**Background**

Builders of small assembly machines need a gripper whose fingers leave the work's path completely. The machine can then drive straight in and out, without an extra axis to lift the gripper clear. The product is a pneumatic two-finger gripper, driven both ways by air. Its fingers swing through 180° between them, from parallel to flat open. The maker builds pneumatic components and sells this as a middle-priced catalogue item, so cost matters, but so does a long working life.

**Goals**

- Grip with 76 N per finger, 30 mm from the finger pivots, at 0.5 MPa.
- Carry 0.4 kg at the same pressure. The work is free to centre itself between the fingers.
- Reach parallel in every unit built.
- Run 60 cycles a minute on filtered air of 0.15 to 0.7 MPa, from -10 to 60 °C.
- Report both end positions through the customer's round 4 mm magnetic cylinder switches, fitted along the broad faces.

**Constraints**

- 6,000 a year.
- Shut: at most 65 mm wide, 35 mm thick and 150 mm long. Open: at most 150 mm from tip to tip.
- At most 650 g.
- Existing jaws fit fingers of 10 × 12 mm section that stand 35 mm apart when parallel. They use two M5 threads 12 mm apart, the first 6 mm from the tip, and cover the last 22 mm.
- Existing machines hold the gripper with M6 screws:
  - broad faces: 42 mm apart, passing through 30 mm from the base, or screwed in from either face at 60 mm;
  - base: two on a 46 × 18 mm diagonal, with a 26 mm centring spigot, 1 mm high, and a 4 mm pin 18 mm off centre;
  - narrow sides: at 18 and 42 mm from the base.
- Two M5 air ports in one narrow side.
- New tooling must pay for itself at this volume. Assembly is at one bench, with small presses and hand tools.

**Design reasoning**

## What the grip asks of the cylinder

Each finger needs 76 N × 30 mm = 2.28 N·m at 0.5 MPa. The jaws fix the pivots: a 35 mm gap plus one 10 mm finger puts them 45 mm apart.

The 35 mm thickness limit sets the bore. A 32 mm bore would leave walls of 1.5 mm, and less than 1 mm behind a retaining-ring groove. A 20 mm bore with an 8 mm rod pulls only 132 N and would need a lever of about 42 mm on each finger. I take a 25 mm bore and a 10 mm rod, in a housing 30 mm thick.

- Closing pull at 0.5 MPa: π/4 × (25² - 10²) × 0.5 = 206 N; at 0.7 MPa, 289 N.
- Opening push at 0.7 MPa: 344 N.

With about 12 N lost in the seals and a tenth in the greased joints, each finger needs a lever of 26 mm.

## Turning 23 mm of stroke into 90°

| Drive | Lever when parallel | Result |
|---|---|---|
| Rack and two pinions | 26 mm, constant | Pinions of 26 mm radius put the pivots over 52 mm apart and need a 41 mm stroke |
| Roller in a slot aimed at the pivot, 45° to the blade | 11 / cos² 45° = 22 mm | 1.92 N·m, or 64 N: too weak |
| Roller in a slot aimed 2.5 mm past the pivot, 36° to the blade | 26 mm | 2.27 N·m from the same roller position |

The third wins. One crosshead on the rod carries both rollers, 11 mm inboard of the pivots. A radial slot with its roller 13 mm inboard would also give 26 mm, but with about 4 mm more stroke.

The lever is long only where the fingers grip. It falls to 11 mm at mid-swing and is 19 mm when open. The rollers travel 22.7 mm: 22 mm for the 90°, and 0.7 mm that takes each finger 1.5° past parallel. Tolerances and play are estimated to use 1.3° of that at their limits.

## Fingers that carry the cam

In the grip at 0.7 MPa each roller presses its slot with 289 / 2 / cos 54° = 246 N. A 6 mm roller with 4.8 mm of contact gives a peak pressure of about 790 MPa. Fingers blocked near parallel while opening would bring 344 / 2 / cos 54° = 293 N, or about 860 MPa. That rules out aluminium or soft steel, so finger and roller are both hardened and ground.

The slot is 6.05 mm wide, which leaves the roller 0.025 mm a side. The weakest section of the finger is the horn beside the slot's inner end, about 5 × 4.2 mm. It sees 246 N × 5.6 mm / 15 mm³ = 92 MPa.

The blade is 45.5 mm long. Its 24 mm jaw seat starts 0.5 mm above the head, so the jaws clear the housing.

Each finger turns on a 6 mm hardened pin. In the grip at 0.7 MPa the pin carries about 340 N, or 4.7 MPa over 6 × 12 mm, which suits a greased plain bearing. Stainless sheets 0.3 mm thick keep the steel fingers off the aluminium cheeks.

## Two housings, split above the rod bush

A bridge over the mechanism keeps dirt out between the fingers. In a one-piece housing, rod and crosshead could not go in past that bridge once joined. I split the housing instead: a 69 mm body with the cylinder, and a 38 mm head with the pivots. Two dowels, both on one side of centre, align the head and let it fit one way only.

The air loads the head screws in tension mainly when the fingers are blocked while opening: 172 N each at 0.7 MPa, against 1.4 N·m / (0.2 × 4 mm) = 1.75 kN of preload.

## Ends of stroke and the piston stack

The locknut clamps piston, magnet retainer and rod shoulder together with 2.8 N·m / (0.2 × 6 mm) = 2.3 kN. The fingers' side forces cancel in the crosshead, so two brass lands guide the piston without a guide ring.

Opening ends on a polyurethane bumper. Closing ends on the work or, with nothing gripped, metal to metal on the rear cap.

## Materials and processes at 6,000 a year

| Piece | Material | Process | What it asks of the shape |
|---|---|---|---|
| Body, head | aluminium 6061-T6 | extruded, sawn, machined, anodised; body bore honed | switch grooves run full length |
| Side cover | aluminium 6061-T6 | extruded, sawn, faced, anodised | constant section |
| Rear cap | aluminium 6061-T6 | turned, slotted, anodised | round, one milled slot |
| Piston, magnet retainer, seal plate | brass C360 | turned | round |
| Piston rod | stainless 420, tempered bar | turned, flats milled, ground | thread reliefs |
| Finger | stainless 420 | metal injection moulded, machined, hardened, ground | draft, pockets, grinding stock |
| Crosshead | 42CrMo4 | metal injection moulded, reamed, tapped | drafted both ways from mid-height |
| Roller | 100Cr6 | turned, hardened, ground | plain sleeve |
| Wear sheet | spring steel 301 | stamped | flat, rounded corners |
| Bumper | TPU | injection moulded | 2° draft |

Bought parts are the seals, O-rings, bronze bush, bonded-ferrite ring magnet, circlip, hardened pins, screws, locknut, label and the check valve in the box.

## Air and switches

There are no cables inside. Two M5 ports, 8 and 50 mm from the base, feed the bore through 2 mm passages. At 110 mm/s the piston displaces 54 cm³/s, about 17 m/s in a passage. The customer's 5/2 valve and throttles set the speed. Switches slide into grooves 23 mm apart in both broad faces.

The cam slot doesn't lock, so without air the fingers would let go, and falling work can hurt someone. Each gripper therefore comes with a pilot-operated check valve with a hand vent in its box. It goes into the closing tube, close to the port, and the opening tube pilots it. The instructions ask for a 5/2 valve that doesn't switch to opening when its current fails. They also say to shut off the air, support the work from below and then vent the trapped air by hand, before anyone reaches between the fingers or takes out the circlip.

## Building it and changing a seal

1. From the base, press in the bush, seat the rod seal and press in its plate. Press the dowels into the top.
2. Pin the rollers into the crosshead, with a forked shim in each fork so that the press doesn't bend it. Screw in the rod and lower it through the bush.
3. From below, add bumper, retainer, piston and locknut, then cap and circlip.
4. Stick the wear sheets into the head with grease, lower it over the crosshead and screw it down.
5. Slide each finger onto its roller, leaning out by 10°. Swing it upright, push in its pin and lock the pin with set screws.
6. Fit the side covers and nip their set screws to 0.3 N·m only, because they spread the cheeks.

With the rod out, the rod seal is changed through the plate's 13 mm hole. The plate stays in.

## Check against the brief

- **Grip, 76 N:** 194 N / 2 × 26 mm × 0.9 / 30 mm = 75.7 N. That is just short, has no margin and rests on estimated friction. The slot must aim further past the pivot, for a longer lever; then to be tested.
- **Payload, 0.4 kg:** met at 0.5 MPa. At a friction of 0.1, two fingers hold 15 N against 3.9 N of weight.
- **Swing:** 1.5° past parallel to 90° open, nominally. Parallel in every unit, and the open angle on the soft bumper, are to be tested.
- **60 cycles a minute:** the stroke time allows it, 0.21 s each way at 110 mm/s. Keeping this pace at 0.15 MPa, and the working life, are to be tested.
- **Pressure and temperature:** 0.7 MPa stresses the thinnest bore wall to about 4 MPa. Starting at 0.15 MPa and sealing at -10 and 60 °C are to be tested.
- **Switching:** the magnet is estimated to give 10 mT beside a switch and 1.4 mT from 6 mm away; to be tested.
- **Size:** met, 58 × 30 × 131.5 mm shut (30.1 mm over the label) of the 65 × 35 × 150 mm allowed, and 136 mm open of 150 mm.
- **Mass:** met, 560 g of at most 650 g.
- **Jaws, mounting and ports:** met as given. The fingers are 10 × 12 mm and 35 mm apart, with M5 threads 6 and 18 mm from the tip and a 24 mm seat for the 22 mm jaws. The M6 holes and the pin slot sit at the brief's places, the 26 mm recess is 1.5 mm deep for the 1 mm spigot, and both M5 ports are in one narrow side. A machine plate on the port side must leave room for the fittings.
- **Bench assembly:** met; the largest press fits, bush and seal plate, are 14 and 20 mm across, which suits an arbor press. Keys, spanners and circlip pliers do the rest.
- **Cost and tooling payback:** not costed. Before release, the price of moulds, extrusion dies and stamping tool must be set against what they save on 6,000 a year.

Weak spots:

- At mid-swing the moment falls to about 1 N·m, so the fingers must grip near parallel.
- Work that can't centre itself overloads the joint between rod and crosshead. With one finger taking everything at 0.7 MPa, the joint sees 289 N × 11.5 mm + 398 N × 4 mm = 4.9 N·m. Its 2 kN preload, less the 289 N pull, starts to lift at about 2.5 N·m. This stays open: the joint needs a wider shoulder and a thicker thread, or the instructions must rule such work out.

Open points:

- When the air fails, the grip rests on the check valve in the closing tube. The model and its parts list don't include this valve. Before release, how long it holds against leakage must be tested, and whether it lets the fingers open at 0.15 MPa and at 60 cycles a minute.

design.py (build123d, millimetres) builds the pieces and their assembly, and ends with product, the parts list, where each made piece names the folder of its shop programs. Its other words: bodies: what moves as one, the first standing still; joins: how the copies of a body hold; joints: a tree, each at 0 in the pose drawn; flexible: thin and springy; stops: copies that meet at the end of a range; loops: pins that close a linkage; order: each copy with the way it comes from, and how far; show: about six seconds of the product at work; stands: false if it is held, hung or bolted down; mounted: what a wall, door or bench holds; along: threaded on before the wire is fixed; yearly: how many are made in a year; spec: the ratings, loads, sizes and flows of such a product; turn: leaves its place by turning; drives: what moves each axis; tools: tool points with their payload; tolerances: datums, sizes and fits that matter, by piece. Part 1 of 2:

FILE: design.py
"""A double-acting pneumatic gripper whose two fingers swing through 180 degrees between them."""

import math
from collections import namedtuple

from build123d import *


# A tapped or reamed hole: its size and depth, the drill that goes before, and the countersink at its mouth.
HoleSize = namedtuple("HoleSize", "d depth drill drill_depth mouth pitch", defaults=[0])
DRILL_ANGLE = 118
EDGE = 0.3  # broken edges
LEAD = 0.4  # lead-in chamfers
DRAFT = 0.5  # degrees, on moulded outlines

# Housing
WIDTH = 58
THICK = 30
BODY_H = 69
HEAD_H = 38
BODY_CORNER = 0.9
HEAD_CORNER = 0.4
GROOVE_X = 11.5  # C-slots for round 4 mm cylinder switches
GROOVE_SINK = 2.3  # from the face to the groove's centre
GROOVE_SPOTS = [(s * GROOVE_X, face * (THICK / 2 - GROOVE_SINK)) for s, face in ((1, 1), (-1, 1), (-1, -1), (1, -1))]
GROOVE_D = 4.3
GROOVE_MOUTH = 3.5
HEAD_GROOVE = 5
GROOVE_LIP = 0.4
LINE_W, LINE_DEEP = 0.8, 0.25  # the fine line along the middle of both extrusions
LABEL_W, LABEL_H, LABEL_T, LABEL_R, LABEL_Z = 8, 24, 0.1, 1, 41

# Mounting faces
MOUNT_X = 21
CLEAR_Z, CLEAR_D, CLEAR_MOUTH = 30, 6.6, 7.2  # ISO 273 clearance for M6
FACE_Z = 60
FACE_THREAD = HoleSize(6, 12, 5, THICK / 2, 6.8, 1)
BASE_SPOTS = [(23, 9), (-23, -9)]
BASE_THREAD = HoleSize(6, 12, 5, 15, 6.6, 1)
SIDE_Z = (18, 42)
SIDE_THREAD = HoleSize(6, 10, 5, 12, 6.6, 1)
KEY_X, KEY_W, KEY_L, KEY_DEEP = -18, 4, 5, 4  # slot 4 H9 for a 4 mm locating pin
PORT_SPOTS = [(-7, 8), (7, 50)]  # y, z of the opening and the closing port in the right side
PORT = HoleSize(5, 6, 4.2, 10, 5.4, 0.8)  # M5 x 0.8 air port
PASSAGE_D, PASSAGE_DEEP = 2, 19.5

# Cam mechanism
PIVOT_X, PIVOT_Z = 22.5, 86
PIVOT_D = 6
PIVOT_L = 28  # ends below both mounting faces
ROLLER_X = 11.5
ROLLER_DROP = 11.6  # rollers below the pivots with the fingers shut
STROKE = 22.7
SLOT_ANGLE = 36  # between a finger's cam slot and its blade
SLOT_OFFSET = 2.5  # the slot aims past the pivot, which lengthens the lever where the fingers grip
CAM_ARM = PIVOT_X - ROLLER_X
SHUT_SLOPE, OPEN_SLOPE = (math.degrees(math.atan(drop / CAM_ARM) + math.asin(SLOT_OFFSET / math.hypot(drop, CAM_ARM)))
                          for drop in (ROLLER_DROP, ROLLER_DROP - STROKE))
LEAN = SHUT_SLOPE - (90 - SLOT_ANGLE)  # the shut fingers lean in by 1.5 degrees
SWING = SHUT_SLOPE - OPEN_SLOPE
ROLLER_Z = PIVOT_Z - ROLLER_DROP
SWING_IN = 10  # a finger goes onto its roller leaning out so far, which lets its lobe pass under the bridge

# Fingers
BLADE_L, BLADE_T, TIP_R = 45.5, 10, 1
FINGER_W = 12
JAW_SEAT = 24  # ground length of the blade, on which the user's jaw is screwed
JAW_HOLES = (BLADE_L - 6, BLADE_L - 18)
JAW_THREAD = HoleSize(5, BLADE_T, 4.2, BLADE_T, 5.4, 0.8)  # M5, right through
POCKET_W, POCKET_RIM, BOSS_R, BOSS_END = 5.6, 2.2, 4.5, 3.9
POCKET_WEB, TIP_WEB, LOBE_WEB = 4, 6, 5  # metal left between the pockets of the two sides
EJECTOR_D, EJECTOR_DEEP = 2, 0.15  # flats for the mould's ejector pins, on the bosses of one side
POCKET_CORNER, POCKET_R, STEP_R, POCKET_DRAFT = 0.7, 0.5, 0.2, 1  # the pockets' corners are rounded against quench cracks
LOBE_R, HUB_R, ROOT_R, HORN_R, HEEL_R = 18, 6.3, 1.5, 0.6, 3
HEEL_ANGLE, HEEL_REACH = 45, 17  # the horn below the cam slot; it is shorter than the lobe, to swing past the rod
LOBE_POCKET_CORNER = (-5.5, -0.5)
TONGUE_T = 5
RELIEF_R, RELIEF_FLARE = 4.5, 40  # room for the crosshead's fork
CAM_SLOT_W = 6.05
CAM_SLOT_END, RUN_OUT_D = 9.7, 6.2  # the slot ends in a round relief, where the wheel runs out; the roller comes in to 10.7 and stays on the flanks
FINGER_BORE = 6.03  # runs on a 6 m6 pin
SIDE_STOCK, SEAT_STOCK, CORED_BORE, CORED_SLOT, CORED_JAW = 0.15, 0.1, 5.6, 5.5, 3.7  # as moulded

# Head
SHEET_T = 0.3
END_PLAY = 0.2  # of a finger between the wear sheets
SLOT_W = FINGER_W + 2 * SHEET_T + END_PLAY
CHEEK = (THICK - SLOT_W) / 2
BRIDGE_L, BRIDGE_T = 32, 3.5  # roofs the mechanism between the fingers
SHOULDER = 2.2  # the two top corners
NOTCH_W, NOTCH_DEEP = 8, 4.5
SCREW_Y = 11.2
SCREW_CLEAR, SCREW_L = 4.5, 40
SCREW_THREAD = HoleSize(4, 8.5, 3.3, 10.5, 4.4, 0.7)
DOWEL_SPOTS = [(6, 10.5), (6, -10.5)]  # off centre, so that the head fits one way only
DOWEL_D, DOWEL_L, DOWEL_OUT = 3, 10, 4
DOWEL_SEAT = HoleSize(2.98, 7, 2.8, 7.8, 3.6)  # press fit
DOWEL_SOCKET = HoleSize(3.03, 5, 2.8, 5.8, 3.6)
PIVOT_MOUTH = 6.6
LOCK_Y, LOCK_L = 10.7, 3  # pivot set screws
LOCK_THREAD = HoleSize(3, 5, 2.5, 6.5, 3.4, 0.5)
GRUB_X, GRUB_Z = 25, 73  # the face set screws, which clamp the side covers
GRUB_L = 10
GRUB_THREAD = HoleSize(4, CHEEK + 1.6, 3.3, CHEEK + 3, 4.4, 0.7)

# Side covers and wear sheets
COVER_T, COVER_H, COVER_SLOPE, COVER_R = 7, 10, 4, 0.5
COVER_L = SLOT_W - 0.15
COVER_SPOT_D, COVER_SPOT_DEEP = 4.3, 2  # takes the face set screw's end, so that a slack one still holds the cover
SHEET_GAP, SHEET_R, SHEET_HOLE = 0.4, 1, 6.4
EAR_PLAY, EAR_ROOT_R = 0.2, 0.5  # a sheet's two ears straddle the bridge and line its holes up with the pivots

# Crosshead and rollers
CROSS_W, CROSS_H, CROSS_WEB = 10, 8, 8.2
FORK_W, FORK_R, CORED_THREAD = 5.5, 0.3, 3.9
CROSS_THREAD = HoleSize(5, CROSS_H, 4.2, CROSS_H, 5.4, 0.8)  # M5, right through
PIN_SEAT = HoleSize(3.98, CROSS_W, 3.8, CROSS_W, 4.6)  # press fit for a roller pin
ROLLER_D, ROLLER_BORE, ROLLER_L, ROLLER_EDGE = 6, 4.03, 5.2, 0.2
ROLLER_PIN_D = 4

# Cylinder, from the base up
BORE = 25
RECESS_D, RECESS_DEEP = 26, 1.5  # centring recess 26 H9
CLIP_GROOVE_D, CLIP_GROOVE_W, CLIP_T = 27.2, 1.3, 1.2  # DIN 472 26 x 1.2
CLIP_LUG, CLIP_BACK, CLIP_EYE, CLIP_GAP = 4.7, 2.8, 2, 5.3
BORE_LEAD_Z, SEAL_RAMP = 3.8, 30  # the ramp that leads the seals into the bore
CAP_Z = RECESS_DEEP + CLIP_T
CAP_H, CAP_FLANGE, CAP_PLAY = 7.3, 1, 0.1
FLANGE_D, PLUG_D = RECESS_D - CAP_PLAY, BORE - CAP_PLAY
CAP_RING_ID, CORD = 22, 1.5  # O-ring 22 x 1.5
CAP_GROOVE_D, CAP_GROOVE_Z, RING_GROOVE_W, CAP_LAND = 22.6, 1.9, 2, 0.8
CAP_STOP_D, CAP_FLOOR, CAP_VENT_W, CAP_VENT_DEEP = 21, 2.5, 3, 1
NUT_ROOM = 16  # in cap and piston
PISTON_Z = CAP_Z + CAP_H
PISTON_D, PISTON_H, PISTON_LAND, NUT_SINK = 24.9, 13, 2, 4
PISTON_SEAL_ID, PISTON_SEAL_W, PISTON_GROOVE_W = 19, 2.4, 3
MAGNET_OD, MAGNET_ID, MAGNET_T = 24, 18, 5
MAGNET_SEAT_D, MAGNET_SEAT_L = MAGNET_ID - 0.2, MAGNET_T - 0.1  # the retainer nips the rubber magnet
ROD_RING_ID, ROD_RING_SEAT = 7, 9.4  # O-ring 7 x 1.5
RETAINER_Z = PISTON_Z + PISTON_H
RETAINER_D, RETAINER_T, RETAINER_EDGE = 24.6, 3, 0.2
BUMPER_Z = RETAINER_Z + RETAINER_T
BUMPER_D, BUMPER_ID, BUMPER_T, BUMPER_VENT_W, BUMPER_VENT_DEEP, BUMPER_DRAFT = 19, 9.7, 3, 2, 0.6, 2
BORE_TOP = BUMPER_Z + BUMPER_T + STROKE
PLATE_SEAT, PLATE_T, PLATE_TIGHT = 20, 2.5, 0.05
PLATE_HOLE = 13  # the plate holds the rod seal by its outer lip; a worn seal is hooked out and a new one folded in through this hole
ROD_SEAL_OD, ROD_SEAL_H, ROD_SEAL_ROOM = 16, 3, 3.4
SEAL_SQUEEZE = 0.2  # by which each lip or bead stands out before fitting
BUSH_Z = BORE_TOP + PLATE_T + ROD_SEAL_ROOM
BUSH_ID, BUSH_OD, BUSH_L, BUSH_TIGHT = 10, 14, 10, 0.03  # ISO 2795, 14 r7 in H7
ROD_CLEAR = 10.5  # through the body's top wall

# Piston rod; its origin is the shoulder that bears on the magnet retainer
ROD_D = BUSH_ID - 0.05
ROD_L = ROLLER_Z - CROSS_H / 2 - BUMPER_Z
SPIGOT_HOLE, SPIGOT_L = ROD_RING_ID, 10  # the shoulder bears on 27 mm2 of brass: 88 MPa under the locknut's 2.3 kN
SPIGOT_D = SPIGOT_HOLE - 0.03
TAIL_THREAD, TAIL_PITCH = 6, 1  # M6
TAIL_NECK_D, TIP_NECK_D, ROD_NECK_L = 4.6, 3.8, 2  # thread reliefs
ROD_TIP_L, ROD_TAIL_L, ROD_POINT = 7.6, 9.6, 0.7
ROD_RAMP, ROD_RAMP_ANGLE = 1, 15  # leads the rod and its spigot through their seals
ROD_FLATS, ROD_FLATS_L = 9, 6  # for a spanner, while crosshead and locknut are tightened; they never reach the seal
NUT_AF, NUT_H, NUT_FLANGE_D, NUT_FLANGE_T = 10, 6, 14.2, 1.1  # DIN 6923 M6

ON_BASE = (Align.CENTER, Align.CENTER, Align.MIN)
HANGING = (Align.CENTER, Align.CENTER, Align.MAX)
SIDES = (-1, 1)


def tan(degrees):
    return math.tan(math.radians(degrees))


def drill_point(d):
    return d / 2 / tan(DRILL_ANGLE / 2)


def mouth(at, outward):
    """Where a hole starts, on a face that looks toward outward."""
    return Plane(at, z_dir=outward).location


def half_section(*corners):
    """Half of a round piece, from its (diameter, z) corners."""
    with BuildSketch(Plane.XZ) as half:
        with BuildLine():
            Polyline(*[(d / 2, z) for d, z in corners], close=True)
        make_face()
    return half.sketch


def hole(size):
    """What countersink, tap or reamer, and drill take out, down from the origin."""
    with BuildPart() as cutter:
        revolve(half_section((0, 0), (size.mouth, 0), (size.d, (size.d - size.mouth) / 2), (size.d, -size.depth), (size.drill, -size.depth),
                             (size.drill, -size.drill_depth), (0, -size.drill_depth - drill_point(size.drill))), Axis.Z)
    return cutter.part


def through_hole(d, length, mouth_d):
    """A hole down from the origin, countersunk at both ends."""
    sink = (mouth_d - d) / 2
    with BuildPart() as cutter:
        revolve(half_section((0, 0), (mouth_d, 0), (d, -sink), (d, sink - length), (mouth_d, -length), (0, -length)), Axis.Z)
    return cutter.part


def housing_outline(corner):
    with BuildSketch() as outline:
        Rectangle(WIDTH, THICK)
        chamfer(outline.vertices(), corner)
    return outline.sketch


def housing_profile(corner, groove, opening):
    """The section of an extrusion: two switch grooves and a fine line in each broad face."""
    with BuildSketch() as profile:
        add(housing_outline(corner))
        with Locations(*GROOVE_SPOTS):
            Circle(groove / 2, mode=Mode.SUBTRACT)
        with GridLocations(2 * GROOVE_X, THICK, 2, 2):
            Rectangle(opening, 2 * GROOVE_SINK, mode=Mode.SUBTRACT)
        fillet([v for v in profile.vertices() if abs(v.X) < WIDTH / 3 and abs(v.Y) > THICK / 2 - GROOVE_SINK + 0.1], GROOVE_LIP)
        with GridLocations(0, THICK, 1, 2):
            Polygon((-LINE_W / 2, 0), (0, -LINE_DEEP), (LINE_W / 2, 0), (0, LINE_DEEP), mode=Mode.SUBTRACT)
    return profile.sketch


def body_profile():
    return housing_profile(BODY_CORNER, GROOVE_D, GROOVE_MOUTH)


def head_profile():
    return housing_profile(HEAD_CORNER, HEAD_GROOVE, HEAD_GROOVE)


def groove_mouths(groove, height):
    """What breaks the edges of the switch grooves at both ends of a housing piece."""
    with BuildPart() as sinks:
        for z, outward in ((0, -1), (height, 1)):
            with Locations(*[mouth((x, y, z), (0, 0, outward)) for x, y in GROOVE_SPOTS]):
                Cone(0, groove / 2 + EDGE, groove / 2 + EDGE, align=HANGING)
    return sinks.part


def make_body():
    ramp = (RECESS_D - BORE) / 2 / tan(SEAL_RAMP)
    seal_z = BORE_TOP + PLATE_T
    with BuildPart() as body:
        extrude(housing_outline(BODY_CORNER), BODY_H)
        chamfer(body.edges().filter_by(Plane.XY), EDGE)
        extrude(body_profile(), BODY_H, mode=Mode.INTERSECT)
        add(groove_mouths(GROOVE_D, BODY_H), mode=Mode.SUBTRACT)
        # recess, circlip groove, bore, and the seats of seal plate, rod seal and bush
        revolve(half_section((0, 0), (RECESS_D + 2 * EDGE, 0), (RECESS_D, EDGE), (RECESS_D, RECESS_DEEP), (CLIP_GROOVE_D, RECESS_DEEP),
                             (CLIP_GROOVE_D, RECESS_DEEP + CLIP_GROOVE_W), (RECESS_D, RECESS_DEEP + CLIP_GROOVE_W),
                             (RECESS_D, BORE_LEAD_Z), (BORE, BORE_LEAD_Z + ramp), (BORE, BORE_TOP),
                             (PLATE_SEAT + 2 * EDGE, BORE_TOP), (PLATE_SEAT, BORE_TOP + EDGE), (PLATE_SEAT, seal_z),
                             (ROD_SEAL_OD + 2 * LEAD, seal_z), (ROD_SEAL_OD, seal_z + LEAD), (ROD_SEAL_OD, BUSH_Z),
                             (BUSH_OD, BUSH_Z), (BUSH_OD, BUSH_Z + BUSH_L),
                             (ROD_CLEAR, BUSH_Z + BUSH_L), (ROD_CLEAR, BODY_H - LEAD), (ROD_CLEAR + 2 * LEAD, BODY_H), (0, BODY_H)),
                Axis.Z, mode=Mode.SUBTRACT)
        # broad faces
        with Locations(*[mouth((s * MOUNT_X, -THICK / 2, CLEAR_Z), (0, -1, 0)) for s in SIDES]):
            add(through_hole(CLEAR_D, THICK, CLEAR_MOUTH), mode=Mode.SUBTRACT)
        for face in SIDES:
            with Locations(*[mouth((s * MOUNT_X, face * THICK / 2, FACE_Z), (0, face, 0)) for s in SIDES]):
                add(hole(FACE_THREAD), mode=Mode.SUBTRACT)
        # base
        with Locations(*[mouth((x, y, 0), (0, 0, -1)) for x, y in BASE_SPOTS]):
            add(hole(BASE_THREAD), mode=Mode.SUBTRACT)
        with BuildSketch():
            with Locations((KEY_X, 0)):
                SlotOverall(KEY_L, KEY_W)
        extrude(amount=KEY_DEEP, mode=Mode.SUBTRACT)
        chamfer([e for e in body.edges(Select.LAST) if e.bounding_box().max.Z < EDGE], EDGE)
        # narrow sides
        with Locations(*[mouth((s * WIDTH / 2, 0, z), (s, 0, 0)) for s in SIDES for z in SIDE_Z]):
            add(hole(SIDE_THREAD), mode=Mode.SUBTRACT)
        with Locations(*[mouth((WIDTH / 2, y, z), (1, 0, 0)) for y, z in PORT_SPOTS]):
            add(hole(PORT), mode=Mode.SUBTRACT)
            Cylinder(PASSAGE_D / 2, PASSAGE_DEEP, align=HANGING, mode=Mode.SUBTRACT)
        # top
        with Locations(*[(0, s * SCREW_Y, BODY_H) for s in SIDES]):
            add(hole(SCREW_THREAD), mode=Mode.SUBTRACT)
        with Locations(*[(x, y, BODY_H) for x, y in DOWEL_SPOTS]):
            add(hole(DOWEL_SEAT), mode=Mode.SUBTRACT)
    return body.part


def make_head():
    with BuildPart() as head:
        extrude(housing_outline(HEAD_CORNER), HEAD_H)
        chamfer(head.edges().filter_by(Plane.XY), EDGE)
        extrude(head_profile(), HEAD_H, mode=Mode.INTERSECT)
        add(groove_mouths(HEAD_GROOVE, HEAD_H), mode=Mode.SUBTRACT)
        with BuildSketch(Plane.XZ):  # the two top corners
            with GridLocations(WIDTH, 0, 2, 1), Locations((0, HEAD_H)):
                RegularPolygon(SHOULDER, 4)
        extrude(amount=THICK / 2, both=True, mode=Mode.SUBTRACT)
        # the slot for the mechanism, open below and at both sides, with a lead-in
        with BuildSketch(Plane.YZ):
            Rectangle(SLOT_W, HEAD_H - BRIDGE_T, align=(Align.CENTER, Align.MIN))
            Trapezoid(SLOT_W + 2 * LEAD, LEAD, 45, align=(Align.CENTER, Align.MIN))
        extrude(amount=WIDTH / 2, both=True, mode=Mode.SUBTRACT)
        with GridLocations(WIDTH, 0, 2, 1):
            Box(WIDTH - BRIDGE_L, SLOT_W, HEAD_H, align=ON_BASE, mode=Mode.SUBTRACT)
        # the head screws' notches and holes
        with BuildSketch(Plane.XY.offset(HEAD_H)):
            with GridLocations(0, THICK, 1, 2):
                SlotCenterToCenter(THICK - 2 * SCREW_Y, NOTCH_W, rotation=90)
        extrude(amount=-NOTCH_DEEP, mode=Mode.SUBTRACT)
        for face in SIDES:  # broken edges of the notch and the top corners in both broad faces
            with BuildSketch(Plane((0, face * THICK / 2, HEAD_H), x_dir=(1, 0, 0), z_dir=(0, face, 0))):
                Rectangle(NOTCH_W + 2 * EDGE, 2 * (NOTCH_DEEP + EDGE))
                with GridLocations(WIDTH, 0, 2, 1):
                    RegularPolygon(SHOULDER + EDGE * math.sqrt(2), 4)
            extrude(amount=-2 * EDGE, taper=45, mode=Mode.SUBTRACT)
        with GridLocations(0, 2 * SCREW_Y, 1, 2):
            Hole(SCREW_CLEAR / 2)
        with Locations(*[mouth((x, y, 0), (0, 0, -1)) for x, y in DOWEL_SPOTS]):
            add(hole(DOWEL_SOCKET), mode=Mode.SUBTRACT)
        # pivots and set screws
        with Locations(*[mouth((s * PIVOT_X, -THICK / 2, PIVOT_Z - BODY_H), (0, -1, 0)) for s in SIDES]):
            add(through_hole(PIVOT_D, THICK, PIVOT_MOUTH), mode=Mode.SUBTRACT)
        with Locations(*[mouth((s * WIDTH / 2, cheek * LOCK_Y, PIVOT_Z - BODY_H), (s, 0, 0)) for s in SIDES for cheek in SIDES]):
            add(hole(LOCK_THREAD), mode=Mode.SUBTRACT)
        with Locations(*[mouth((s * GRUB_X, -THICK / 2, GRUB_Z - BODY_H), (0, -1, 0)) for s in SIDES]):
            add(hole(GRUB_THREAD), mode=Mode.SUBTRACT)
    return head.part


# A finger lies flat about its pivot: the blade along +y, the gripping side toward -x. CAM's x runs out along the cam slot.
CAM = Rotation(0, 0, 270 - SLOT_ANGLE) * Pos(0, -SLOT_OFFSET)
MOULDED_HALF = FINGER_W / 2 + SIDE_STOCK


def cam_slot(width):
    with BuildSketch() as slot:
        with Locations(CAM), Locations((CAM_SLOT_END + LOBE_R / 2, 0)):
            SlotCenterToCenter(LOBE_R, width)
    return slot.sketch


def finger_outline():
    """At the parting: blade, hub, and the lobe that keeps the gap under the bridge shut as the finger turns."""
    flank = [(Rotation(0, 0, 270 - HEEL_ANGLE) * Pos(along, HUB_R)).position for along in (0, math.sqrt(HEEL_REACH**2 - HUB_R**2))]
    step = [(CAM * Pos(math.sqrt(r**2 - SLOT_OFFSET**2), 0)).position for r in (LOBE_R, HEEL_REACH)]
    with BuildSketch() as outline:
        with BuildLine():
            ThreePointArc((0, LOBE_R), (-LOBE_R, 0), step[0])
            Line(*step)
            RadiusArc(step[1], flank[1], -HEEL_REACH)
            Line(flank[1], flank[0])
            ThreePointArc(flank[0], (HUB_R, 0), (0, HUB_R))
            Line((0, HUB_R), (0, LOBE_R))
        make_face()
        Rectangle(BLADE_T + 2 * SEAT_STOCK, BLADE_L, align=(Align.CENTER, Align.MIN))
        add(cam_slot(CORED_SLOT), mode=Mode.SUBTRACT)
        fillet(outline.vertices().group_by(Axis.Y)[-1], TIP_R)
        fillet([v for v in outline.vertices() if 0 < v.Y < LOBE_R], ROOT_R)
        horns = outline.vertices().sort_by(Axis.Y)[:3]  # the lowest is the heel
        fillet(horns[1:], HORN_R)
        fillet(outline.vertices().sort_by(Axis.Y)[0], HEEL_R)
    return outline.sketch


def fork_relief():
    """Where the root is thinned to a tongue."""
    nearest = math.sqrt(CAM_ARM**2 - SLOT_OFFSET**2)  # the roller's place at mid-swing
    with BuildSketch() as relief:
        with BuildLine():
            nose = CenterArc((nearest, 0), RELIEF_R, 180, 90 - RELIEF_FLARE)
            flare = PolarLine(nose @ 1, LOBE_R, direction=nose % 1)
            back = Line(nose @ 0, (nearest - RELIEF_R, LOBE_R))
            Polyline(back @ 1, (2 * LOBE_R, LOBE_R), flare @ 1)
        make_face()
    return relief.sketch.moved(CAM)


def jaw_cores(length):
    """The two drafted pins that core the jaw holes; their tips stand just past the gripping side."""
    with BuildPart() as cores:
        with Locations(*[mouth((-BLADE_T / 2 - 1.5, y, 0), (1, 0, 0)) for y in JAW_HOLES]):
            Cone(CORED_JAW / 2, CORED_JAW / 2 + length * tan(DRAFT), length, align=ON_BASE)
    return cores.part


def pocket(plan, web):
    """A drafted recess in the finger's upper side, down to a web of that thickness."""
    with BuildPart() as recess:
        extrude(plan.moved(Pos(0, 0, MOULDED_HALF + 1)), MOULDED_HALF + 1 - web / 2, dir=(0, 0, -1), taper=POCKET_DRAFT)
        fillet(recess.edges().group_by(Axis.Z)[0], POCKET_R)
    return recess.part


def blade_pocket():
    """The long recess in the blade. Its floor rises round both jaw threads, and steps down again under the tip."""
    step = BLADE_L - BOSS_END
    with BuildSketch() as plan:
        with Locations((0, BLADE_L - POCKET_RIM)):
            Rectangle(POCKET_W, BLADE_L - POCKET_RIM - HUB_R, align=(Align.CENTER, Align.MAX))
        fillet(plan.vertices(), POCKET_CORNER)
    with BuildSketch(Plane.YZ) as floor:
        with Locations(*[(y, 0) for y in JAW_HOLES]):
            Circle(BOSS_R)
        with Locations((step, 0)):
            Rectangle(BOSS_END, FINGER_W, align=(Align.MIN, Align.CENTER), mode=Mode.SUBTRACT)
            Rectangle(BOSS_END, TIP_WEB, align=(Align.MIN, Align.CENTER))
        Rectangle(BLADE_L, POCKET_WEB, align=(Align.MIN, Align.CENTER))
        *hollows, crest = [v for v in floor.vertices().sort_by(Axis.Y) if HUB_R < v.X < step + 1 and v.Y > 1]
        fillet(hollows, POCKET_CORNER)
        fillet(crest, STEP_R)
    with BuildPart() as recess:
        extrude(plan.sketch.moved(Pos(0, 0, MOULDED_HALF + 1)), MOULDED_HALF, dir=(0, 0, -1), taper=POCKET_DRAFT)
        extrude(floor.sketch, BLADE_T, both=True, mode=Mode.SUBTRACT)
        walls = recess.faces().filter_by(lambda f: f.bounding_box().max.Z > MOULDED_HALF)
        fillet([e for f in walls for e in f.edges() if e.bounding_box().max.Z < MOULDED_HALF], POCKET_R)
    return recess.part


def finger_moulding():
    """The finger as it leaves the sintering furnace."""
    with BuildSketch() as lobe_plan:
        Circle(LOBE_R - POCKET_RIM)
        with Locations(LOBE_POCKET_CORNER):
            Rectangle(LOBE_R, LOBE_R, align=(Align.MAX, Align.MIN), mode=Mode.INTERSECT)
        fillet(lobe_plan.vertices(), ROOT_R)
    with BuildPart() as moulding:
        extrude(finger_outline(), MOULDED_HALF, dir=(0, 0, 1))
        draft(moulding.faces().filter_by(lambda f: abs(f.normal_at().Z) < 0.5), Plane.XY, DRAFT)
        add(pocket(fork_relief(), TONGUE_T), mode=Mode.SUBTRACT)
        chamfer(moulding.edges().group_by(Axis.Z)[-1], EDGE + SIDE_STOCK)  # leads the finger in between the wear sheets
        add(blade_pocket(), mode=Mode.SUBTRACT)
        add(pocket(lobe_plan.sketch, LOBE_WEB), mode=Mode.SUBTRACT)
        mirror(about=Plane.XY)
        with Locations(*[(0, y, EJECTOR_DEEP - BOSS_R) for y in JAW_HOLES]):
            Cylinder(EJECTOR_D / 2, 2 * EJECTOR_DEEP, align=HANGING, mode=Mode.SUBTRACT)
        with Locations((0, 0, MOULDED_HALF)):
            add(through_hole(CORED_BORE, 2 * MOULDED_HALF, PIVOT_MOUTH + 2 * SIDE_STOCK), mode=Mode.SUBTRACT)
        add(jaw_cores(BLADE_T + 3), mode=Mode.SUBTRACT)
    return moulding.part


def make_finger():
    with BuildPart() as finger:
        add(finger_moulding())
        Box(4 * BLADE_L, 4 * BLADE_L, FINGER_W, mode=Mode.INTERSECT)  # ground sides
        with GridLocations(2 * BLADE_T, 0, 2, 1), Locations((0, BLADE_L)):  # ground jaw seats
            Box(BLADE_T, 2 * JAW_SEAT, 2 * FINGER_W, mode=Mode.SUBTRACT)
        Hole(FINGER_BORE / 2)
        extrude(cam_slot(CAM_SLOT_W), FINGER_W, both=True, mode=Mode.SUBTRACT)
        with Locations(CAM * Pos(CAM_SLOT_END, 0)):
            Hole(RUN_OUT_D / 2)
        with Locations(*[mouth((BLADE_T / 2, y, 0), (1, 0, 0)) for y in JAW_HOLES]):
            add(through_hole(JAW_THREAD.d, BLADE_T, JAW_THREAD.mouth), mode=Mode.SUBTRACT)
    return finger.part


def crosshead_moulding():
    """A bar with a fork at each end, as it leaves the sintering furnace."""
    length = 2 * ROLLER_X + CROSS_H
    with BuildPart() as moulding:
        with BuildSketch():
            Rectangle(length + 1, CROSS_W)
            with GridLocations(length + CROSS_WEB, 0, 2, 1):
                RectangleRounded(length, FORK_W, FORK_R, mode=Mode.SUBTRACT)
        extrude(amount=CROSS_H / 2)
        draft(moulding.faces().filter_by(lambda f: abs(f.normal_at().Z) < 0.5), Plane.XY, DRAFT)
        mirror(about=Plane.XY)
        with BuildSketch(Plane.XZ):
            SlotOverall(length, CROSS_H)
        extrude(amount=CROSS_W, both=True, mode=Mode.INTERSECT)
        with Locations((0, 0, CROSS_H / 2)):
            add(through_hole(CORED_THREAD, CROSS_H, CROSS_THREAD.mouth), mode=Mode.SUBTRACT)
    return moulding.part


def make_crosshead():
    with BuildPart() as crosshead:
        add(crosshead_moulding())
        Hole(CROSS_THREAD.d / 2)
        with Locations(*[mouth((s * ROLLER_X, -CROSS_W / 2, 0), (0, -1, 0)) for s in SIDES]):
            add(through_hole(PIN_SEAT.d, CROSS_W, PIN_SEAT.mouth), mode=Mode.SUBTRACT)
    return crosshead.part


def make_roller():
    with BuildPart() as roller:
        Cylinder(ROLLER_D / 2, ROLLER_L, align=ON_BASE)
        Hole(ROLLER_BORE / 2)
        chamfer(roller.edges().filter_by(GeomType.CIRCLE), ROLLER_EDGE)
    return roller.part


def make_piston_rod():
    ramp = 2 * ROD_RAMP * tan(ROD_RAMP_ANGLE)
    tail, tip = -SPIGOT_L - ROD_TAIL_L, ROD_L + ROD_TIP_L
    with BuildPart() as rod:
        revolve(half_section((0, tail), (TAIL_THREAD - 2 * ROD_POINT, tail), (TAIL_THREAD, tail + ROD_POINT),
                             (TAIL_THREAD, -SPIGOT_L - ROD_NECK_L), (TAIL_NECK_D, -SPIGOT_L - ROD_NECK_L), (TAIL_NECK_D, -SPIGOT_L),
                             (SPIGOT_D - ramp, -SPIGOT_L), (SPIGOT_D, ROD_RAMP - SPIGOT_L), (SPIGOT_D, 0),
                             (ROD_D - ramp, 0), (ROD_D, ROD_RAMP), (ROD_D, ROD_L - (ROD_D - CROSS_WEB) / 2), (CROSS_WEB, ROD_L),
                             (TIP_NECK_D, ROD_L), (TIP_NECK_D, ROD_L + ROD_NECK_L), (CROSS_THREAD.d, ROD_L + ROD_NECK_L),
                             (CROSS_THREAD.d, tip - ROD_POINT), (CROSS_THREAD.d - 2 * ROD_POINT, tip), (0, tip)), Axis.Z)
        with Locations((0, 0, ROD_L)), GridLocations(0, ROD_FLATS + ROD_D, 1, 2):
            Box(ROD_D, ROD_D, ROD_FLATS_L, align=HANGING, mode=Mode.SUBTRACT)
    return rod.part


def make_piston():
    seat_z, ring_z = PISTON_H - MAGNET_SEAT_L, PISTON_H - RING_GROOVE_W
    with BuildPart() as piston:
        revolve(half_section((NUT_ROOM + 2 * EDGE, 0), (PISTON_D - 2 * EDGE, 0), (PISTON_D, EDGE), (PISTON_D, seat_z - LEAD), (PISTON_D - 2 * LEAD, seat_z),
                             (MAGNET_SEAT_D, seat_z), (MAGNET_SEAT_D, PISTON_H - LEAD), (MAGNET_SEAT_D - 2 * LEAD, PISTON_H),
                             (ROD_RING_SEAT + 2 * EDGE, PISTON_H), (ROD_RING_SEAT, PISTON_H - EDGE), (ROD_RING_SEAT, ring_z),
                             (SPIGOT_HOLE, ring_z), (SPIGOT_HOLE, NUT_SINK), (NUT_ROOM, NUT_SINK), (NUT_ROOM, EDGE)), Axis.Z)
        with BuildSketch(Plane.XZ):  # the piston seal's groove
            with Locations((PISTON_SEAL_ID / 2, PISTON_LAND)):
                Rectangle(BORE, PISTON_GROOVE_W, align=Align.MIN)
        revolve(axis=Axis.Z, mode=Mode.SUBTRACT)
    return piston.part


def make_magnet_retainer():
    with BuildPart() as retainer:
        Cylinder(RETAINER_D / 2, RETAINER_T, align=ON_BASE)
        Hole(SPIGOT_HOLE / 2)
        chamfer(retainer.edges().filter_by(GeomType.CIRCLE), RETAINER_EDGE)
    return retainer.part


def make_seal_plate():
    with BuildPart() as plate:
        Cylinder((PLATE_SEAT + PLATE_TIGHT) / 2, PLATE_T, align=ON_BASE)
        Hole(PLATE_HOLE / 2)
        chamfer(plate.edges().filter_by(GeomType.CIRCLE), EDGE)
    return plate.part


def make_rear_cap():
    land_z = CAP_GROOVE_Z + RING_GROOVE_W + CAP_LAND
    with BuildPart() as cap:
        revolve(half_section((0, 0), (FLANGE_D - 2 * EDGE, 0), (FLANGE_D, EDGE), (FLANGE_D, CAP_FLANGE), (PLUG_D, CAP_FLANGE + (FLANGE_D - PLUG_D) / 2),
                             (PLUG_D, land_z - EDGE), (PLUG_D - 2 * EDGE, land_z), (CAP_STOP_D, land_z), (CAP_STOP_D, CAP_H - EDGE), (CAP_STOP_D - 2 * EDGE, CAP_H),
                             (NUT_ROOM + 2 * EDGE, CAP_H), (NUT_ROOM, CAP_H - EDGE), (NUT_ROOM, CAP_FLOOR), (0, CAP_FLOOR)), Axis.Z)
        with BuildSketch(Plane.XZ):  # the O-ring's groove
            with Locations((CAP_GROOVE_D / 2, CAP_GROOVE_Z)):
                Rectangle(BORE, RING_GROOVE_W, align=Align.MIN)
        revolve(axis=Axis.Z, mode=Mode.SUBTRACT)
        with Locations((0, 0, CAP_H)):  # lets the air under the whole piston when it rests on the cap
            Box(BORE, CAP_VENT_W, CAP_VENT_DEEP, align=HANGING, mode=Mode.SUBTRACT)
    return cap.part


def make_bumper():
    with BuildPart() as bumper:
        with BuildSketch():
            Circle(BUMPER_D / 2)
        extrude(amount=BUMPER_T, taper=BUMPER_DRAFT)
        with Locations((0, 0, BUMPER_T)):
            add(through_hole(BUMPER_ID, BUMPER_T, BUMPER_ID + 2 * LEAD), mode=Mode.SUBTRACT)
            with PolarLocations(0, 2, angular_range=180):  # vents, so that it doesn't stick to the seal plate
                Box(BORE, BUMPER_VENT_W, BUMPER_VENT_DEEP, align=HANGING, mode=Mode.SUBTRACT)
    return bumper.part


def cover_corners():
    """About the face set screw's axis; +x is the outside. The slope clears the finger's root."""
    out, low = WIDTH / 2 - GRUB_X, BODY_H - GRUB_Z
    back, top = out - COVER_T, low + COVER_H
    return [(out, low), (out, top), (back + COVER_SLOPE, top), (back, top - COVER_SLOPE), (back, low)]


def cover_profile():
    with BuildSketch() as profile:
        Polygon(*cover_corners(), align=None)
        fillet(profile.vertices(), COVER_R)
    return profile.sketch


def make_side_cover():
    """Shuts the head's slot under a finger; the same piece serves both sides."""
    with BuildPart() as cover:
        with BuildSketch():
            Polygon(*cover_corners(), align=None)
        extrude(amount=COVER_L / 2, both=True)
        chamfer(cover.edges().filter_by(Plane.XY), EDGE)
        extrude(cover_profile(), COVER_L / 2, both=True, mode=Mode.INTERSECT)
        with Locations(*[mouth((0, 0, s * COVER_L / 2), (0, 0, s)) for s in SIDES]):
            Cylinder(COVER_SPOT_D / 2, COVER_SPOT_DEEP, align=HANGING, mode=Mode.SUBTRACT)
    return cover.part


def sheet_corners():
    """The wear sheet's corners and their radii, about the middle between the pivots; it is notched for the side covers and the bridge."""
    x, notch_x, ear_x = WIDTH / 2 - SHEET_GAP, WIDTH / 2 - COVER_T - SHEET_GAP, BRIDGE_L / 2 + EAR_PLAY
    low = BODY_H - PIVOT_Z
    notch_y, seat, top = low + COVER_H + SHEET_GAP, low + HEAD_H - BRIDGE_T - EAR_PLAY, low + HEAD_H - SHEET_GAP
    rim = [(notch_x, low), (notch_x, notch_y - COVER_SLOPE), (notch_x + COVER_SLOPE, notch_y), (x, notch_y), (x, top - SHOULDER), (x - SHOULDER, top), (ear_x, top)]
    right = [*((u, v, SHEET_R) for u, v in rim), (ear_x, seat, EAR_ROOT_R)]
    return right + [(-u, v, r) for u, v, r in reversed(right)]


def make_wear_sheet():
    with BuildPart() as sheet:
        with BuildSketch() as flat:
            Polygon(*[(u, v) for u, v, _ in sheet_corners()], align=None)
            for u, v, r in sheet_corners():
                fillet(flat.vertices().sort_by_distance((u, v, 0))[0], r)
            with GridLocations(2 * PIVOT_X, 0, 2, 1):
                Circle(SHEET_HOLE / 2, mode=Mode.SUBTRACT)
        extrude(amount=SHEET_T)
    return sheet.part


# Bought pieces


def socket(across_flats, depth, z):
    with BuildPart() as key:
        with BuildSketch(Plane.XY.offset(z)):
            RegularPolygon(across_flats / 2, 6, major_radius=False)
        extrude(amount=-depth)
    return key.part


def make_head_screw():
    """ISO 4762 M4."""
    d, head_d, key = SCREW_THREAD.d, 7, 3
    with BuildPart() as screw:
        Cylinder(head_d / 2, d, align=ON_BASE)
        Cylinder(d / 2, SCREW_L, align=HANGING)
        rims = screw.edges().filter_by(GeomType.CIRCLE).sort_by(Axis.Z)
        chamfer([rims[0], rims[-1]], 0.1 * d)
        add(socket(key, 0.55 * d, d), mode=Mode.SUBTRACT)
    return screw.part


def set_screw(d, length):
    """ISO 4026."""
    with BuildPart() as screw:
        Cylinder(d / 2, length, align=HANGING)
        chamfer(screw.edges().filter_by(GeomType.CIRCLE), 0.12 * d)
        add(socket(d / 2, 0.39 * length, 0), mode=Mode.SUBTRACT)
    return screw.part


def make_face_set_screw():
    return set_screw(GRUB_THREAD.d, GRUB_L)


def make_pivot_set_screw():
    return set_screw(LOCK_THREAD.d, LOCK_L)


def dowel_pin(d, length):
    """ISO 8734; the end that goes in first lies on z = 0."""
    lead = 0.2 * d
    with BuildPart() as pin:
        revolve(half_section((0, 0), (d - 2 * lead * tan(15), 0), (d, lead), (d, length), (0, length)), Axis.Z)
        fillet(pin.edges().filter_by(GeomType.CIRCLE).sort_by(Axis.Z)[-1], 0.08 * d)
    return pin.part


def make_pivot_pin():
    return dowel_pin(PIVOT_D, PIVOT_L)


def make_roller_pin():
    return dowel_pin(ROLLER_PIN_D, CROSS_W)


def make_dowel():
    return dowel_pin(DOWEL_D, DOWEL_L)


def make_locknut():
    with BuildPart() as nut:  # DIN 6923, without the teeth under its flange
        with BuildSketch():
            RegularPolygon(NUT_AF / 2, 6, major_radius=False)
        extrude(amount=NUT_H)
        Cone(NUT_AF / 2 + NUT_H / tan(30), NUT_AF / 2, NUT_H, align=ON_BASE, mode=Mode.INTERSECT)
        revolve(half_section((0, 0), (NUT_FLANGE_D, 0), (NUT_FLANGE_D, NUT_FLANGE_T), (NUT_AF - 1, 2 * NUT_FLANGE_T), (0, 2 * NUT_FLANGE_T)), Axis.Z)
        Hole(TAIL_THREAD / 2)
    return nut.part


def make_rod_bush():
    with BuildPart() as bush:
        Cylinder((BUSH_OD + BUSH_TIGHT) / 2, BUSH_L, align=ON_BASE)
        Hole(BUSH_ID / 2)
        chamfer(bush.edges().filter_by(GeomType.CIRCLE), LEAD)
    return bush.part


def make_ring_magnet():
    with BuildPart() as magnet:
        Cylinder(MAGNET_OD / 2, MAGNET_T, align=ON_BASE)
        Hole(MAGNET_ID / 2)
        fillet(magnet.edges().filter_by(GeomType.CIRCLE), EDGE)
    return magnet.part


def make_circlip():
    outer = CLIP_GROOVE_D / 2
    reach, across = outer - CLIP_LUG + CLIP_EYE, CLIP_GAP / 2 + CLIP_EYE
    turn = math.asin(across / reach)
    with BuildPart() as ring:
        with BuildSketch() as flat:
            Circle(outer + CLIP_BACK)
            with Locations((0, -0.2 * CLIP_BACK)):
                Circle(outer - 0.8 * CLIP_BACK, mode=Mode.SUBTRACT)  # the ring thins toward its lugs
            with Locations(Location((0, 0, 0), (0, 0, math.degrees(turn)))), Locations((-CLIP_GAP / 4, -outer)):
                Rectangle(2 * CLIP_EYE + CLIP_GAP / 2, 2 * CLIP_LUG)
            mirror(about=Plane.YZ)
            Circle(outer, mode=Mode.INTERSECT)
            Rectangle(CLIP_GAP, 2 * outer, align=(Align.CENTER, Align.MAX), mode=Mode.SUBTRACT)
            fillet(flat.vertices(), 0.2 * CLIP_BACK)
            with Locations(*[(s * across, -reach * math.cos(turn)) for s in SIDES]):
                Circle(CLIP_EYE / 2, mode=Mode.SUBTRACT)
        extrude(amount=CLIP_T)
    return ring.part


def o_ring(bore):
    with BuildPart() as ring:
        Torus((bore + CORD) / 2, CORD / 2)
    return ring.part


def make_cap_o_ring():
    return o_ring(CAP_RING_ID)


def make_rod_o_ring():
    return o_ring(ROD_RING_ID)


def make_piston_seal():
    """Double-acting, with a waist between its two beads; drawn before it is squeezed."""
    inner, outer = PISTON_SEAL_ID / 2 - SEAL_SQUEEZE, BORE / 2 + SEAL_SQUEEZE
    with BuildPart() as seal:
        with BuildSketch(Plane.XZ):
            with Locations(((inner + outer) / 2, 0)):
                SlotOverall(outer - inner, PISTON_SEAL_W)
                with GridLocations(0, 1.25 * PISTON_SEAL_W, 1, 2):
                    Circle(PISTON_SEAL_W / 4, mode=Mode.SUBTRACT)
        revolve(axis=Axis.Z)
    return seal.part


def make_rod_seal():
    """A U-cup: the heel lies on z = 0, the lips open toward +z and the pressure; drawn before it is squeezed."""
    h, middle = ROD_SEAL_H, (BUSH_ID + ROD_SEAL_OD) / 2
    inner, outer = BUSH_ID - 2 * SEAL_SQUEEZE, ROD_SEAL_OD + 2 * SEAL_SQUEEZE
    with BuildPart() as seal:
        revolve(half_section((BUSH_ID + 0.2, 0), (ROD_SEAL_OD - 0.2, 0), (ROD_SEAL_OD - 0.2, 0.4 * h), (outer, 0.8 * h), (outer - 0.8, h), (middle + 1.4, h),
                             (middle + 0.4, h / 2), (middle - 0.4, h / 2), (middle - 1.4, h), (inner + 0.8, h), (inner, 0.8 * h), (BUSH_ID + 0.2, 0.4 * h)), Axis.Z)
    return seal.part


def make_label():
    with BuildPart() as label:
        with BuildSketch():
            RectangleRounded(LABEL_W, LABEL_H, LABEL_R)
        extrude(amount=LABEL_T)
    return label.part

FRONT = Rotation(90, 0, 0)  # a piece's z toward the front, its y up
UPSIDE_DOWN = Rotation(180, 0, 0)
HANDED = {-1: Rotation(0, 0, 180), 1: Rotation(0, 0, 0)}  # the left copy is the right one turned about the bore
GRUB_Y = SLOT_W / 2 - COVER_L + COVER_SPOT_DEEP - GRUB_L

if __name__ == "__main__":
    finger, roller, roller_pin, pivot_pin = make_finger(), make_roller(), make_roller_pin(), make_pivot_pin()
    sheet, cover, dowel = make_wear_sheet(), make_side_cover(), make_dowel()
    head_screw, face_set_screw, pivot_set_screw = make_head_screw(), make_face_set_screw(), make_pivot_set_screw()
    assembly = Compound(children=[
        Location((0, 0, 0)) * make_body(),  # Body-1
        Location((0, 0, BUSH_Z)) * make_rod_bush(),  # Rod bush-1
        Location((0, 0, BUSH_Z)) * UPSIDE_DOWN * make_rod_seal(),  # Rod seal-1
        Location((0, 0, BORE_TOP)) * make_seal_plate(),  # Seal plate-1
        Location((0, 0, CAP_Z)) * make_rear_cap(),  # Rear cap-1
        Location((0, 0, CAP_Z + CAP_GROOVE_Z + RING_GROOVE_W / 2)) * make_cap_o_ring(),  # Cap O-ring-1
        Location((0, 0, RECESS_DEEP)) * make_circlip(),  # Circlip-1
        Location((0, -THICK / 2, LABEL_Z)) * FRONT * make_label(),  # Label-1
        Location((0, 0, BUMPER_Z)) * make_piston_rod(),  # Piston rod-1
        Location((0, 0, BUMPER_Z)) * make_bumper(),  # Bumper-1
        Location((0, 0, RETAINER_Z)) * make_magnet_retainer(),  # Magnet retainer-1
        Location((0, 0, PISTON_Z)) * make_piston(),  # Piston-1
        Location((0, 0, RETAINER_Z - MAGNET_SEAT_L)) * make_ring_magnet(),  # Ring magnet-1
        Location((0, 0, PISTON_Z + PISTON_LAND + PISTON_GROOVE_W / 2)) * make_piston_seal(),  # Piston seal-1
        Location((0, 0, RETAINER_Z - RING_GROOVE_W / 2)) * make_rod_o_ring(),  # Rod O-ring-1
        Location((0, 0, PISTON_Z + NUT_SINK)) * UPSIDE_DOWN * make_locknut(),  # Locknut-1
        Location((0, 0, ROLLER_Z)) * make_crosshead(),  # Crosshead-1
        *[Location((s * ROLLER_X, ROLLER_L / 2, ROLLER_Z)) * FRONT * roller for s in SIDES],  # Roller
        *[Location((s * ROLLER_X, CROSS_W / 2, ROLLER_Z)) * FRONT * roller_pin for s in SIDES],  # Roller pin
        *[HANDED[s] * Location((PIVOT_X, 0, PIVOT_Z), (0, -LEAN, 0)) * FRONT * finger for s in SIDES],  # Finger
        *[Location((x, y, BODY_H + DOWEL_OUT - DOWEL_L)) * dowel for x, y in DOWEL_SPOTS],  # Dowel
        Location((0, 0, BODY_H)) * make_head(),  # Head-1
        *[Location((0, s * SCREW_Y, BODY_H + HEAD_H - NOTCH_DEEP)) * head_screw for s in SIDES],  # Head screw
        *[HANDED[s] * Location((0, SLOT_W / 2, PIVOT_Z)) * FRONT * sheet for s in SIDES],  # Wear sheet
        *[Location((s * PIVOT_X, PIVOT_L / 2, PIVOT_Z)) * FRONT * pivot_pin for s in SIDES],  # Pivot pin
        *[mouth((s * (PIVOT_X + PIVOT_D / 2 + LOCK_L), cheek * LOCK_Y, PIVOT_Z), (s, 0, 0)) * pivot_set_screw for s in SIDES for cheek in SIDES],  # Pivot set screw
        *[Location((s * GRUB_X, (SLOT_W - COVER_L) / 2, GRUB_Z)) * HANDED[s] * FRONT * cover for s in SIDES],  # Side cover
        *[Location((s * GRUB_X, GRUB_Y, GRUB_Z)) * FRONT * face_set_screw for s in SIDES],  # Face set screw
    ])

# Supply: air at 0.15 to 0.7 MPa, rated at 0.5, from an outside 5/2 valve. The lower port opens the fingers, the upper one shuts them.
# There are no electrics: the piston's magnet trips switches that the user slides into the grooves. Without air the grip is lost.
# In a groove the magnet gives 10 mT beside it and 1.4 mT at most from 6 mm away, so a switch of 2 to 3 mT is on at one end of the stroke only.
# At 0.5 MPa the piston pulls 206 N, less 12 N in its seals. Parallel fingers each take half on a lever of 26 mm,
# less a tenth in the greased roller and pivot: 2.27 N m, or 76 N at 30 mm.
RATED_MPA, MOST_MPA = 0.5, 0.7
PULL_AREA = math.pi / 4 * (BORE**2 - BUSH_ID**2)
GRIP_ARM, GRIP_NEWTONS = 30, 76
GRIP_X = PIVOT_X - BLADE_T / 2 - GRIP_ARM * tan(LEAN)
SLOT_WAY = {s: [s * math.cos(math.radians(SHUT_SLOPE)), 0, math.sin(math.radians(SHUT_SLOPE))] for s in SIDES}
WAY_IN = {s: [s * math.cos(math.radians(SHUT_SLOPE - SWING_IN)), 0, math.sin(math.radians(SHUT_SLOPE - SWING_IN))] for s in SIDES}
UP, DOWN, FORE, BACK, LEFT, RIGHT = [0, 0, 1], [0, 0, -1], [0, -1, 0], [0, 1, 0], [-1, 0, 0], [1, 0, 0]
ANODISED, GENERAL = "matt anodised aluminium", "ISO 2768-mK"

product = {
    "name": "Pneumatic 180 degree angular gripper",
    "yearly": 6000,
    "pieces": {
        "Body": {"folder": "body", "material": "aluminium 6061-T6", "finish": ANODISED},
        "Head": {"folder": "head", "material": "aluminium 6061-T6", "finish": ANODISED},
        "Side cover": {"folder": "side_cover", "material": "aluminium 6061-T6", "finish": ANODISED},
        "Rear cap": {"folder": "rear_cap", "material": "aluminium 6061-T6", "finish": ANODISED},
        "Piston": {"folder": "piston", "material": "brass C360", "finish": "brass"},
        "Magnet retainer": {"folder": "magnet_retainer", "material": "brass C360", "finish": "brass"},
        "Seal plate": {"folder": "seal_plate", "material": "brass C360", "finish": "brass"},
        "Piston rod": {"folder": "piston_rod", "material": "stainless steel 420", "finish": "stainless steel", "threads": [  # 1.4021 QT800, yield 600 MPa
            {"male": True, "d": CROSS_THREAD.d, "pitch": CROSS_THREAD.pitch, "from": [0, 0, ROD_L + ROD_NECK_L], "to": [0, 0, ROD_L + ROD_TIP_L]},
            {"male": True, "d": TAIL_THREAD, "pitch": TAIL_PITCH, "from": [0, 0, -SPIGOT_L - ROD_NECK_L], "to": [0, 0, -SPIGOT_L - ROD_TAIL_L]}]},
        "Crosshead": {"folder": "crosshead", "material": "alloy steel 42CrMo4", "finish": "blackened steel", "threads": [
            {"male": False, "d": CROSS_THREAD.d, "pitch": CROSS_THREAD.pitch, "from": [0, 0, -CROSS_H / 2], "to": [0, 0, CROSS_H / 2]}]},
        "Roller": {"folder": "roller", "material": "bearing steel 100Cr6", "finish": "ground steel"},
        "Finger": {"folder": "finger", "material": "stainless steel 420", "finish": "blackened steel"},
        "Wear sheet": {"folder": "wear_sheet", "material": "stainless spring steel 301", "finish": "stainless steel"},
        "Bumper": {"folder": "bumper", "material": "TPU", "finish": "#d8c27a plastic"},
        "Head screw": {"bought": "ISO4762 M4x40", "finish": "stainless steel"},
        "Face set screw": {"bought": "ISO4026 M4x10", "finish": "blackened steel"},
        "Pivot set screw": {"bought": "ISO4026 M3x3", "finish": "blackened steel"},
        "Locknut": {"bought": "serrated flange nut M6, class 8, zinc plated, DIN 6923", "material": "steel, class 8", "finish": "zinc steel", "grams": 3.8,
                    "threads": [{"male": False, "d": TAIL_THREAD, "pitch": TAIL_PITCH, "from": [0, 0, 0], "to": [0, 0, NUT_H]}]},
        "Cap O-ring": {"bought": "ORING 22x1.5", "material": "rubber NBR", "finish": "black rubber"},
        "Rod O-ring": {"bought": "ORING 7x1.5", "material": "rubber NBR", "finish": "black rubber"},
        "Piston seal": {"bought": "pneumatic piston seal 25 x 19 x 2.4, double-acting, NBR, 10 bar", "material": "rubber NBR", "finish": "black rubber", "grams": 0.5},
        "Rod seal": {"bought": "pneumatic rod seal 10 x 16 x 3, u-cup, NBR, 10 bar", "material": "rubber NBR", "finish": "black rubber", "grams": 0.4},
        "Rod bush": {"bought": "sintered bronze bush 10 x 14 x 10", "material": "sintered bronze SINT-A50, oil-soaked", "finish": "bronze, brass-coloured", "grams": 4.98},
        "Ring magnet": {"bought": "rubber ring magnet 24 x 18 x 5, bonded ferrite, Br 0.24 T, magnetised along", "material": "rubber NBR, ferrite-filled", "finish": "black rubber", "grams": 3.7},
        "Circlip": {"bought": "bore circlip DIN 472 26 x 1.2, groove 27.2 x 1.3", "material": "spring steel", "finish": "blackened spring steel", "grams": 1.593, "flexible": True},
        "Pivot pin": {"bought": "hardened dowel pin 6 m6 x 28, steel, ISO 8734", "material": "hardened steel, 60 HRC", "finish": "blackened steel", "grams": 6.2},
        "Roller pin": {"bought": "hardened dowel pin 4 m6 x 10, steel, ISO 8734", "material": "hardened steel, 60 HRC", "finish": "ground steel", "grams": 0.99},
        "Dowel": {"bought": "hardened dowel pin 3 m6 x 10, steel, ISO 8734", "material": "hardened steel, 60 HRC", "finish": "ground steel", "grams": 0.55},
        "Label": {"bought": "self-adhesive polyester label 8 x 24", "material": "PET", "finish": "#d5dadb plastic", "grams": 0.03},
    },
    "bodies": {
        "housing": ["Body-1"],
        "piston": ["Piston-1", "Piston seal-1", "Ring magnet-1", "Rod O-ring-1", "Magnet retainer-1", "Bumper-1", "Locknut-1",
                   "Piston rod-1", "Crosshead-1", "Roller-1", "Roller-2", "Roller pin-1", "Roller pin-2"],  # the rollers spin on their pins
        "left finger": ["Finger-1"],
        "right finger": ["Finger-2"],
    },
    "joins": [
        ["Rod bush-1", "Body-1", "press"], ["Seal plate-1", "Body-1", "press"], ["Dowel-1", "Body-1", "press"], ["Dowel-2", "Body-1", "press"],
        ["Roller pin-1", "Crosshead-1", "press"], ["Roller pin-2", "Crosshead-1", "press"], ["Bumper-1", "Piston rod-1", "press"],
        ["Circlip-1", "Body-1", "snap"],  # set into its groove with pliers
        ["Label-1", "Body-1", "glue"],
    ],
    "joints": [
        {"name": "piston", "type": "slide", "on": "housing", "moves": "piston", "at": [0, 0, BUSH_Z + BUSH_L / 2], "axis": UP, "range": [0, STROKE]},
        {"name": "left finger", "type": "hinge", "on": "housing", "moves": "left finger", "at": [-PIVOT_X, 0, PIVOT_Z], "axis": FORE, "range": [0, SWING]},
        {"name": "right finger", "type": "hinge", "on": "housing", "moves": "right finger", "at": [PIVOT_X, 0, PIVOT_Z], "axis": BACK, "range": [0, SWING]},
    ],
    "loops": [
        {"type": "slot", "between": ["left finger", "piston"], "at": [-ROLLER_X, 0, ROLLER_Z], "axis": BACK, "along": SLOT_WAY[-1]},
        {"type": "slot", "between": ["right finger", "piston"], "at": [ROLLER_X, 0, ROLLER_Z], "axis": BACK, "along": SLOT_WAY[1]},
    ],
    "stops": [
        {"joint": "piston", "at": 0, "between": ["Piston-1", "Rear cap-1"]},
        {"joint": "piston", "at": STROKE, "between": ["Bumper-1", "Seal plate-1"]},
    ],
    # the closing pull; opening, the whole bore pushes a fifth more
    "drives": [{"joint": "piston", "by": ["Body-1", "Piston-1"], "rated": round(RATED_MPA * PULL_AREA), "peak": round(MOST_MPA * PULL_AREA), "speed": 110}],
    "tools": [{"on": "Finger-2", "at": [GRIP_X, 0, PIVOT_Z + GRIP_ARM], "payload_kg": 0.4}],
    "order": [
        {"put": ["Body-1"]},
        {"put": ["Rod bush-1"], "from": DOWN, "travel": 72},
        {"put": ["Rod seal-1"], "from": DOWN, "travel": 62},
        {"put": ["Seal plate-1"], "from": DOWN, "travel": 58},
        {"put": ["Dowel-1", "Dowel-2"], "from": UP, "travel": 10},
        {"group": "rod", "steps": [
            {"put": ["Crosshead-1"]},
            {"put": ["Roller-1", "Roller-2"], "from": UP, "travel": 10},
            {"put": ["Roller pin-1", "Roller pin-2"], "from": FORE, "travel": 14},  # a forked shim fills each roller's end play and backs the upper cheek under the press
            {"put": ["Piston rod-1"], "from": DOWN, "travel": 12}]},  # 2 N m, with thread lock
        {"put": ["@rod"], "from": UP, "travel": 72},
        {"put": ["Bumper-1"], "from": DOWN, "travel": 34},
        {"put": ["Magnet retainer-1"], "from": DOWN, "travel": 30},
        {"group": "piston", "steps": [
            {"put": ["Piston-1"]},
            {"put": ["Piston seal-1"], "from": UP, "travel": 14},
            {"put": ["Ring magnet-1"], "from": UP, "travel": 8},
            {"put": ["Rod O-ring-1"], "from": UP, "travel": 5}]},
        {"put": ["@piston"], "from": DOWN, "travel": 28},
        {"put": ["Locknut-1"], "from": DOWN, "travel": 18},  # 2.8 N m, with thread lock, against a spanner on the flats of the extended rod
        {"group": "cap", "steps": [{"put": ["Rear cap-1"]}, {"put": ["Cap O-ring-1"], "from": UP, "travel": 8}]},
        {"put": ["@cap"], "from": DOWN, "travel": 14},
        {"put": ["Circlip-1"], "from": DOWN, "travel": 6},
        {"group": "head", "steps": [  # each sheet is greased, clings to its cheek, and is pushed up until its ears straddle the bridge
            {"put": ["Head-1"]},
            {"put": ["Wear sheet-1"], "from": DOWN, "travel": 40},
            {"put": ["Wear sheet-2"], "from": DOWN, "travel": 40}]},
        {"put": ["@head"], "from": UP, "travel": 16},  # over the crosshead onto the dowels; bridge and body now shut the sheets in
        {"put": ["Head screw-1", "Head screw-2"], "from": UP, "travel": 48},  # 1.4 N m, with thread lock
        # one arm slides a finger onto its roller, swings it upright and keeps hold of it while the other pushes its pin in
        {"put": ["Finger-1"], "turn": {"at": [-ROLLER_X, 0, ROLLER_Z], "axis": FORE, "angle": SWING_IN}, "from": WAY_IN[-1], "travel": 45},
        {"put": ["Pivot pin-1"], "from": FORE, "travel": 34},
        {"put": ["Pivot set screw-1", "Pivot set screw-2"], "from": LEFT, "travel": 8},  # all four 0.5 N m, with thread lock
        {"put": ["Finger-2"], "turn": {"at": [ROLLER_X, 0, ROLLER_Z], "axis": BACK, "angle": SWING_IN}, "from": WAY_IN[1], "travel": 45},
        {"put": ["Pivot pin-2"], "from": FORE, "travel": 34},
        {"put": ["Pivot set screw-3", "Pivot set screw-4"], "from": RIGHT, "travel": 8},
        {"put": ["Side cover-1"], "from": LEFT, "travel": 12},
        {"put": ["Side cover-2"], "from": RIGHT, "travel": 12},
        {"put": ["Face set screw-1", "Face set screw-2"], "from": FORE, "travel": 14},  # with thread lock; 0.3 N m only, as they spread the cheeks
        {"put": ["Label-1"], "from": FORE, "travel": 5},
    ],
    "show": [
        {"move": {"piston": STROKE}, "seconds": 1.6},
        {"move": {"piston": 0}, "seconds": 1.6},
        {"move": {"piston": STROKE}, "seconds": 1.2},
        {"move": {"piston": 0}, "seconds": 1.6},
    ],
    # Of the 1.5 degrees of overtravel, the lengths from circlip to pivot take 0.6 at their limits, the places of cam slot, jaw seat and pins 0.4,
    # and the play in roller and pivot 0.3: the fingers always pass parallel before the piston bottoms.
    "tolerances": {
        "Body": {"general": GENERAL, "datums": [[BORE, 0, 0], [0, BORE / 2, BODY_H / 2]], "features": [
            {"at": [0, 0, BODY_H / 2], "d": BORE, "size": "H7", "ra": 0.4},
            *[{"at": [0, 0, z], "d": RECESS_D, "size": "H9"} for z in (RECESS_DEEP / 2, CAP_Z + CAP_FLANGE / 2)],
            *[{"at": [KEY_X + s * (KEY_L - KEY_W) / 2, 0, KEY_DEEP / 2], "d": KEY_W, "size": "H9"} for s in SIDES],
            {"at": [0, 0, RECESS_DEEP + CLIP_GROOVE_W / 2], "d": CLIP_GROOVE_D, "size": "H12"},
            {"at": [0, 0, BORE_TOP + PLATE_T / 2], "d": PLATE_SEAT, "size": "H7"},
            {"at": [0, 0, BUSH_Z - ROD_SEAL_H / 2], "d": ROD_SEAL_OD, "size": "H9", "ra": 0.8},
            {"at": [0, 0, BUSH_Z + BUSH_L / 2], "d": BUSH_OD, "size": "H7", "position": 0.03},
            *[{"at": [x, y, BODY_H - DOWEL_D], "d": DOWEL_SEAT.d, "size": "H7", "position": 0.03} for x, y in DOWEL_SPOTS],
            *[{"at": [d / 2, 0, z], "place": 0.05} for d, z in
              ((RECESS_D + 0.5, RECESS_DEEP), (PLATE_SEAT - 1, BORE_TOP + PLATE_T), (BORE + 10, BODY_H))]]},
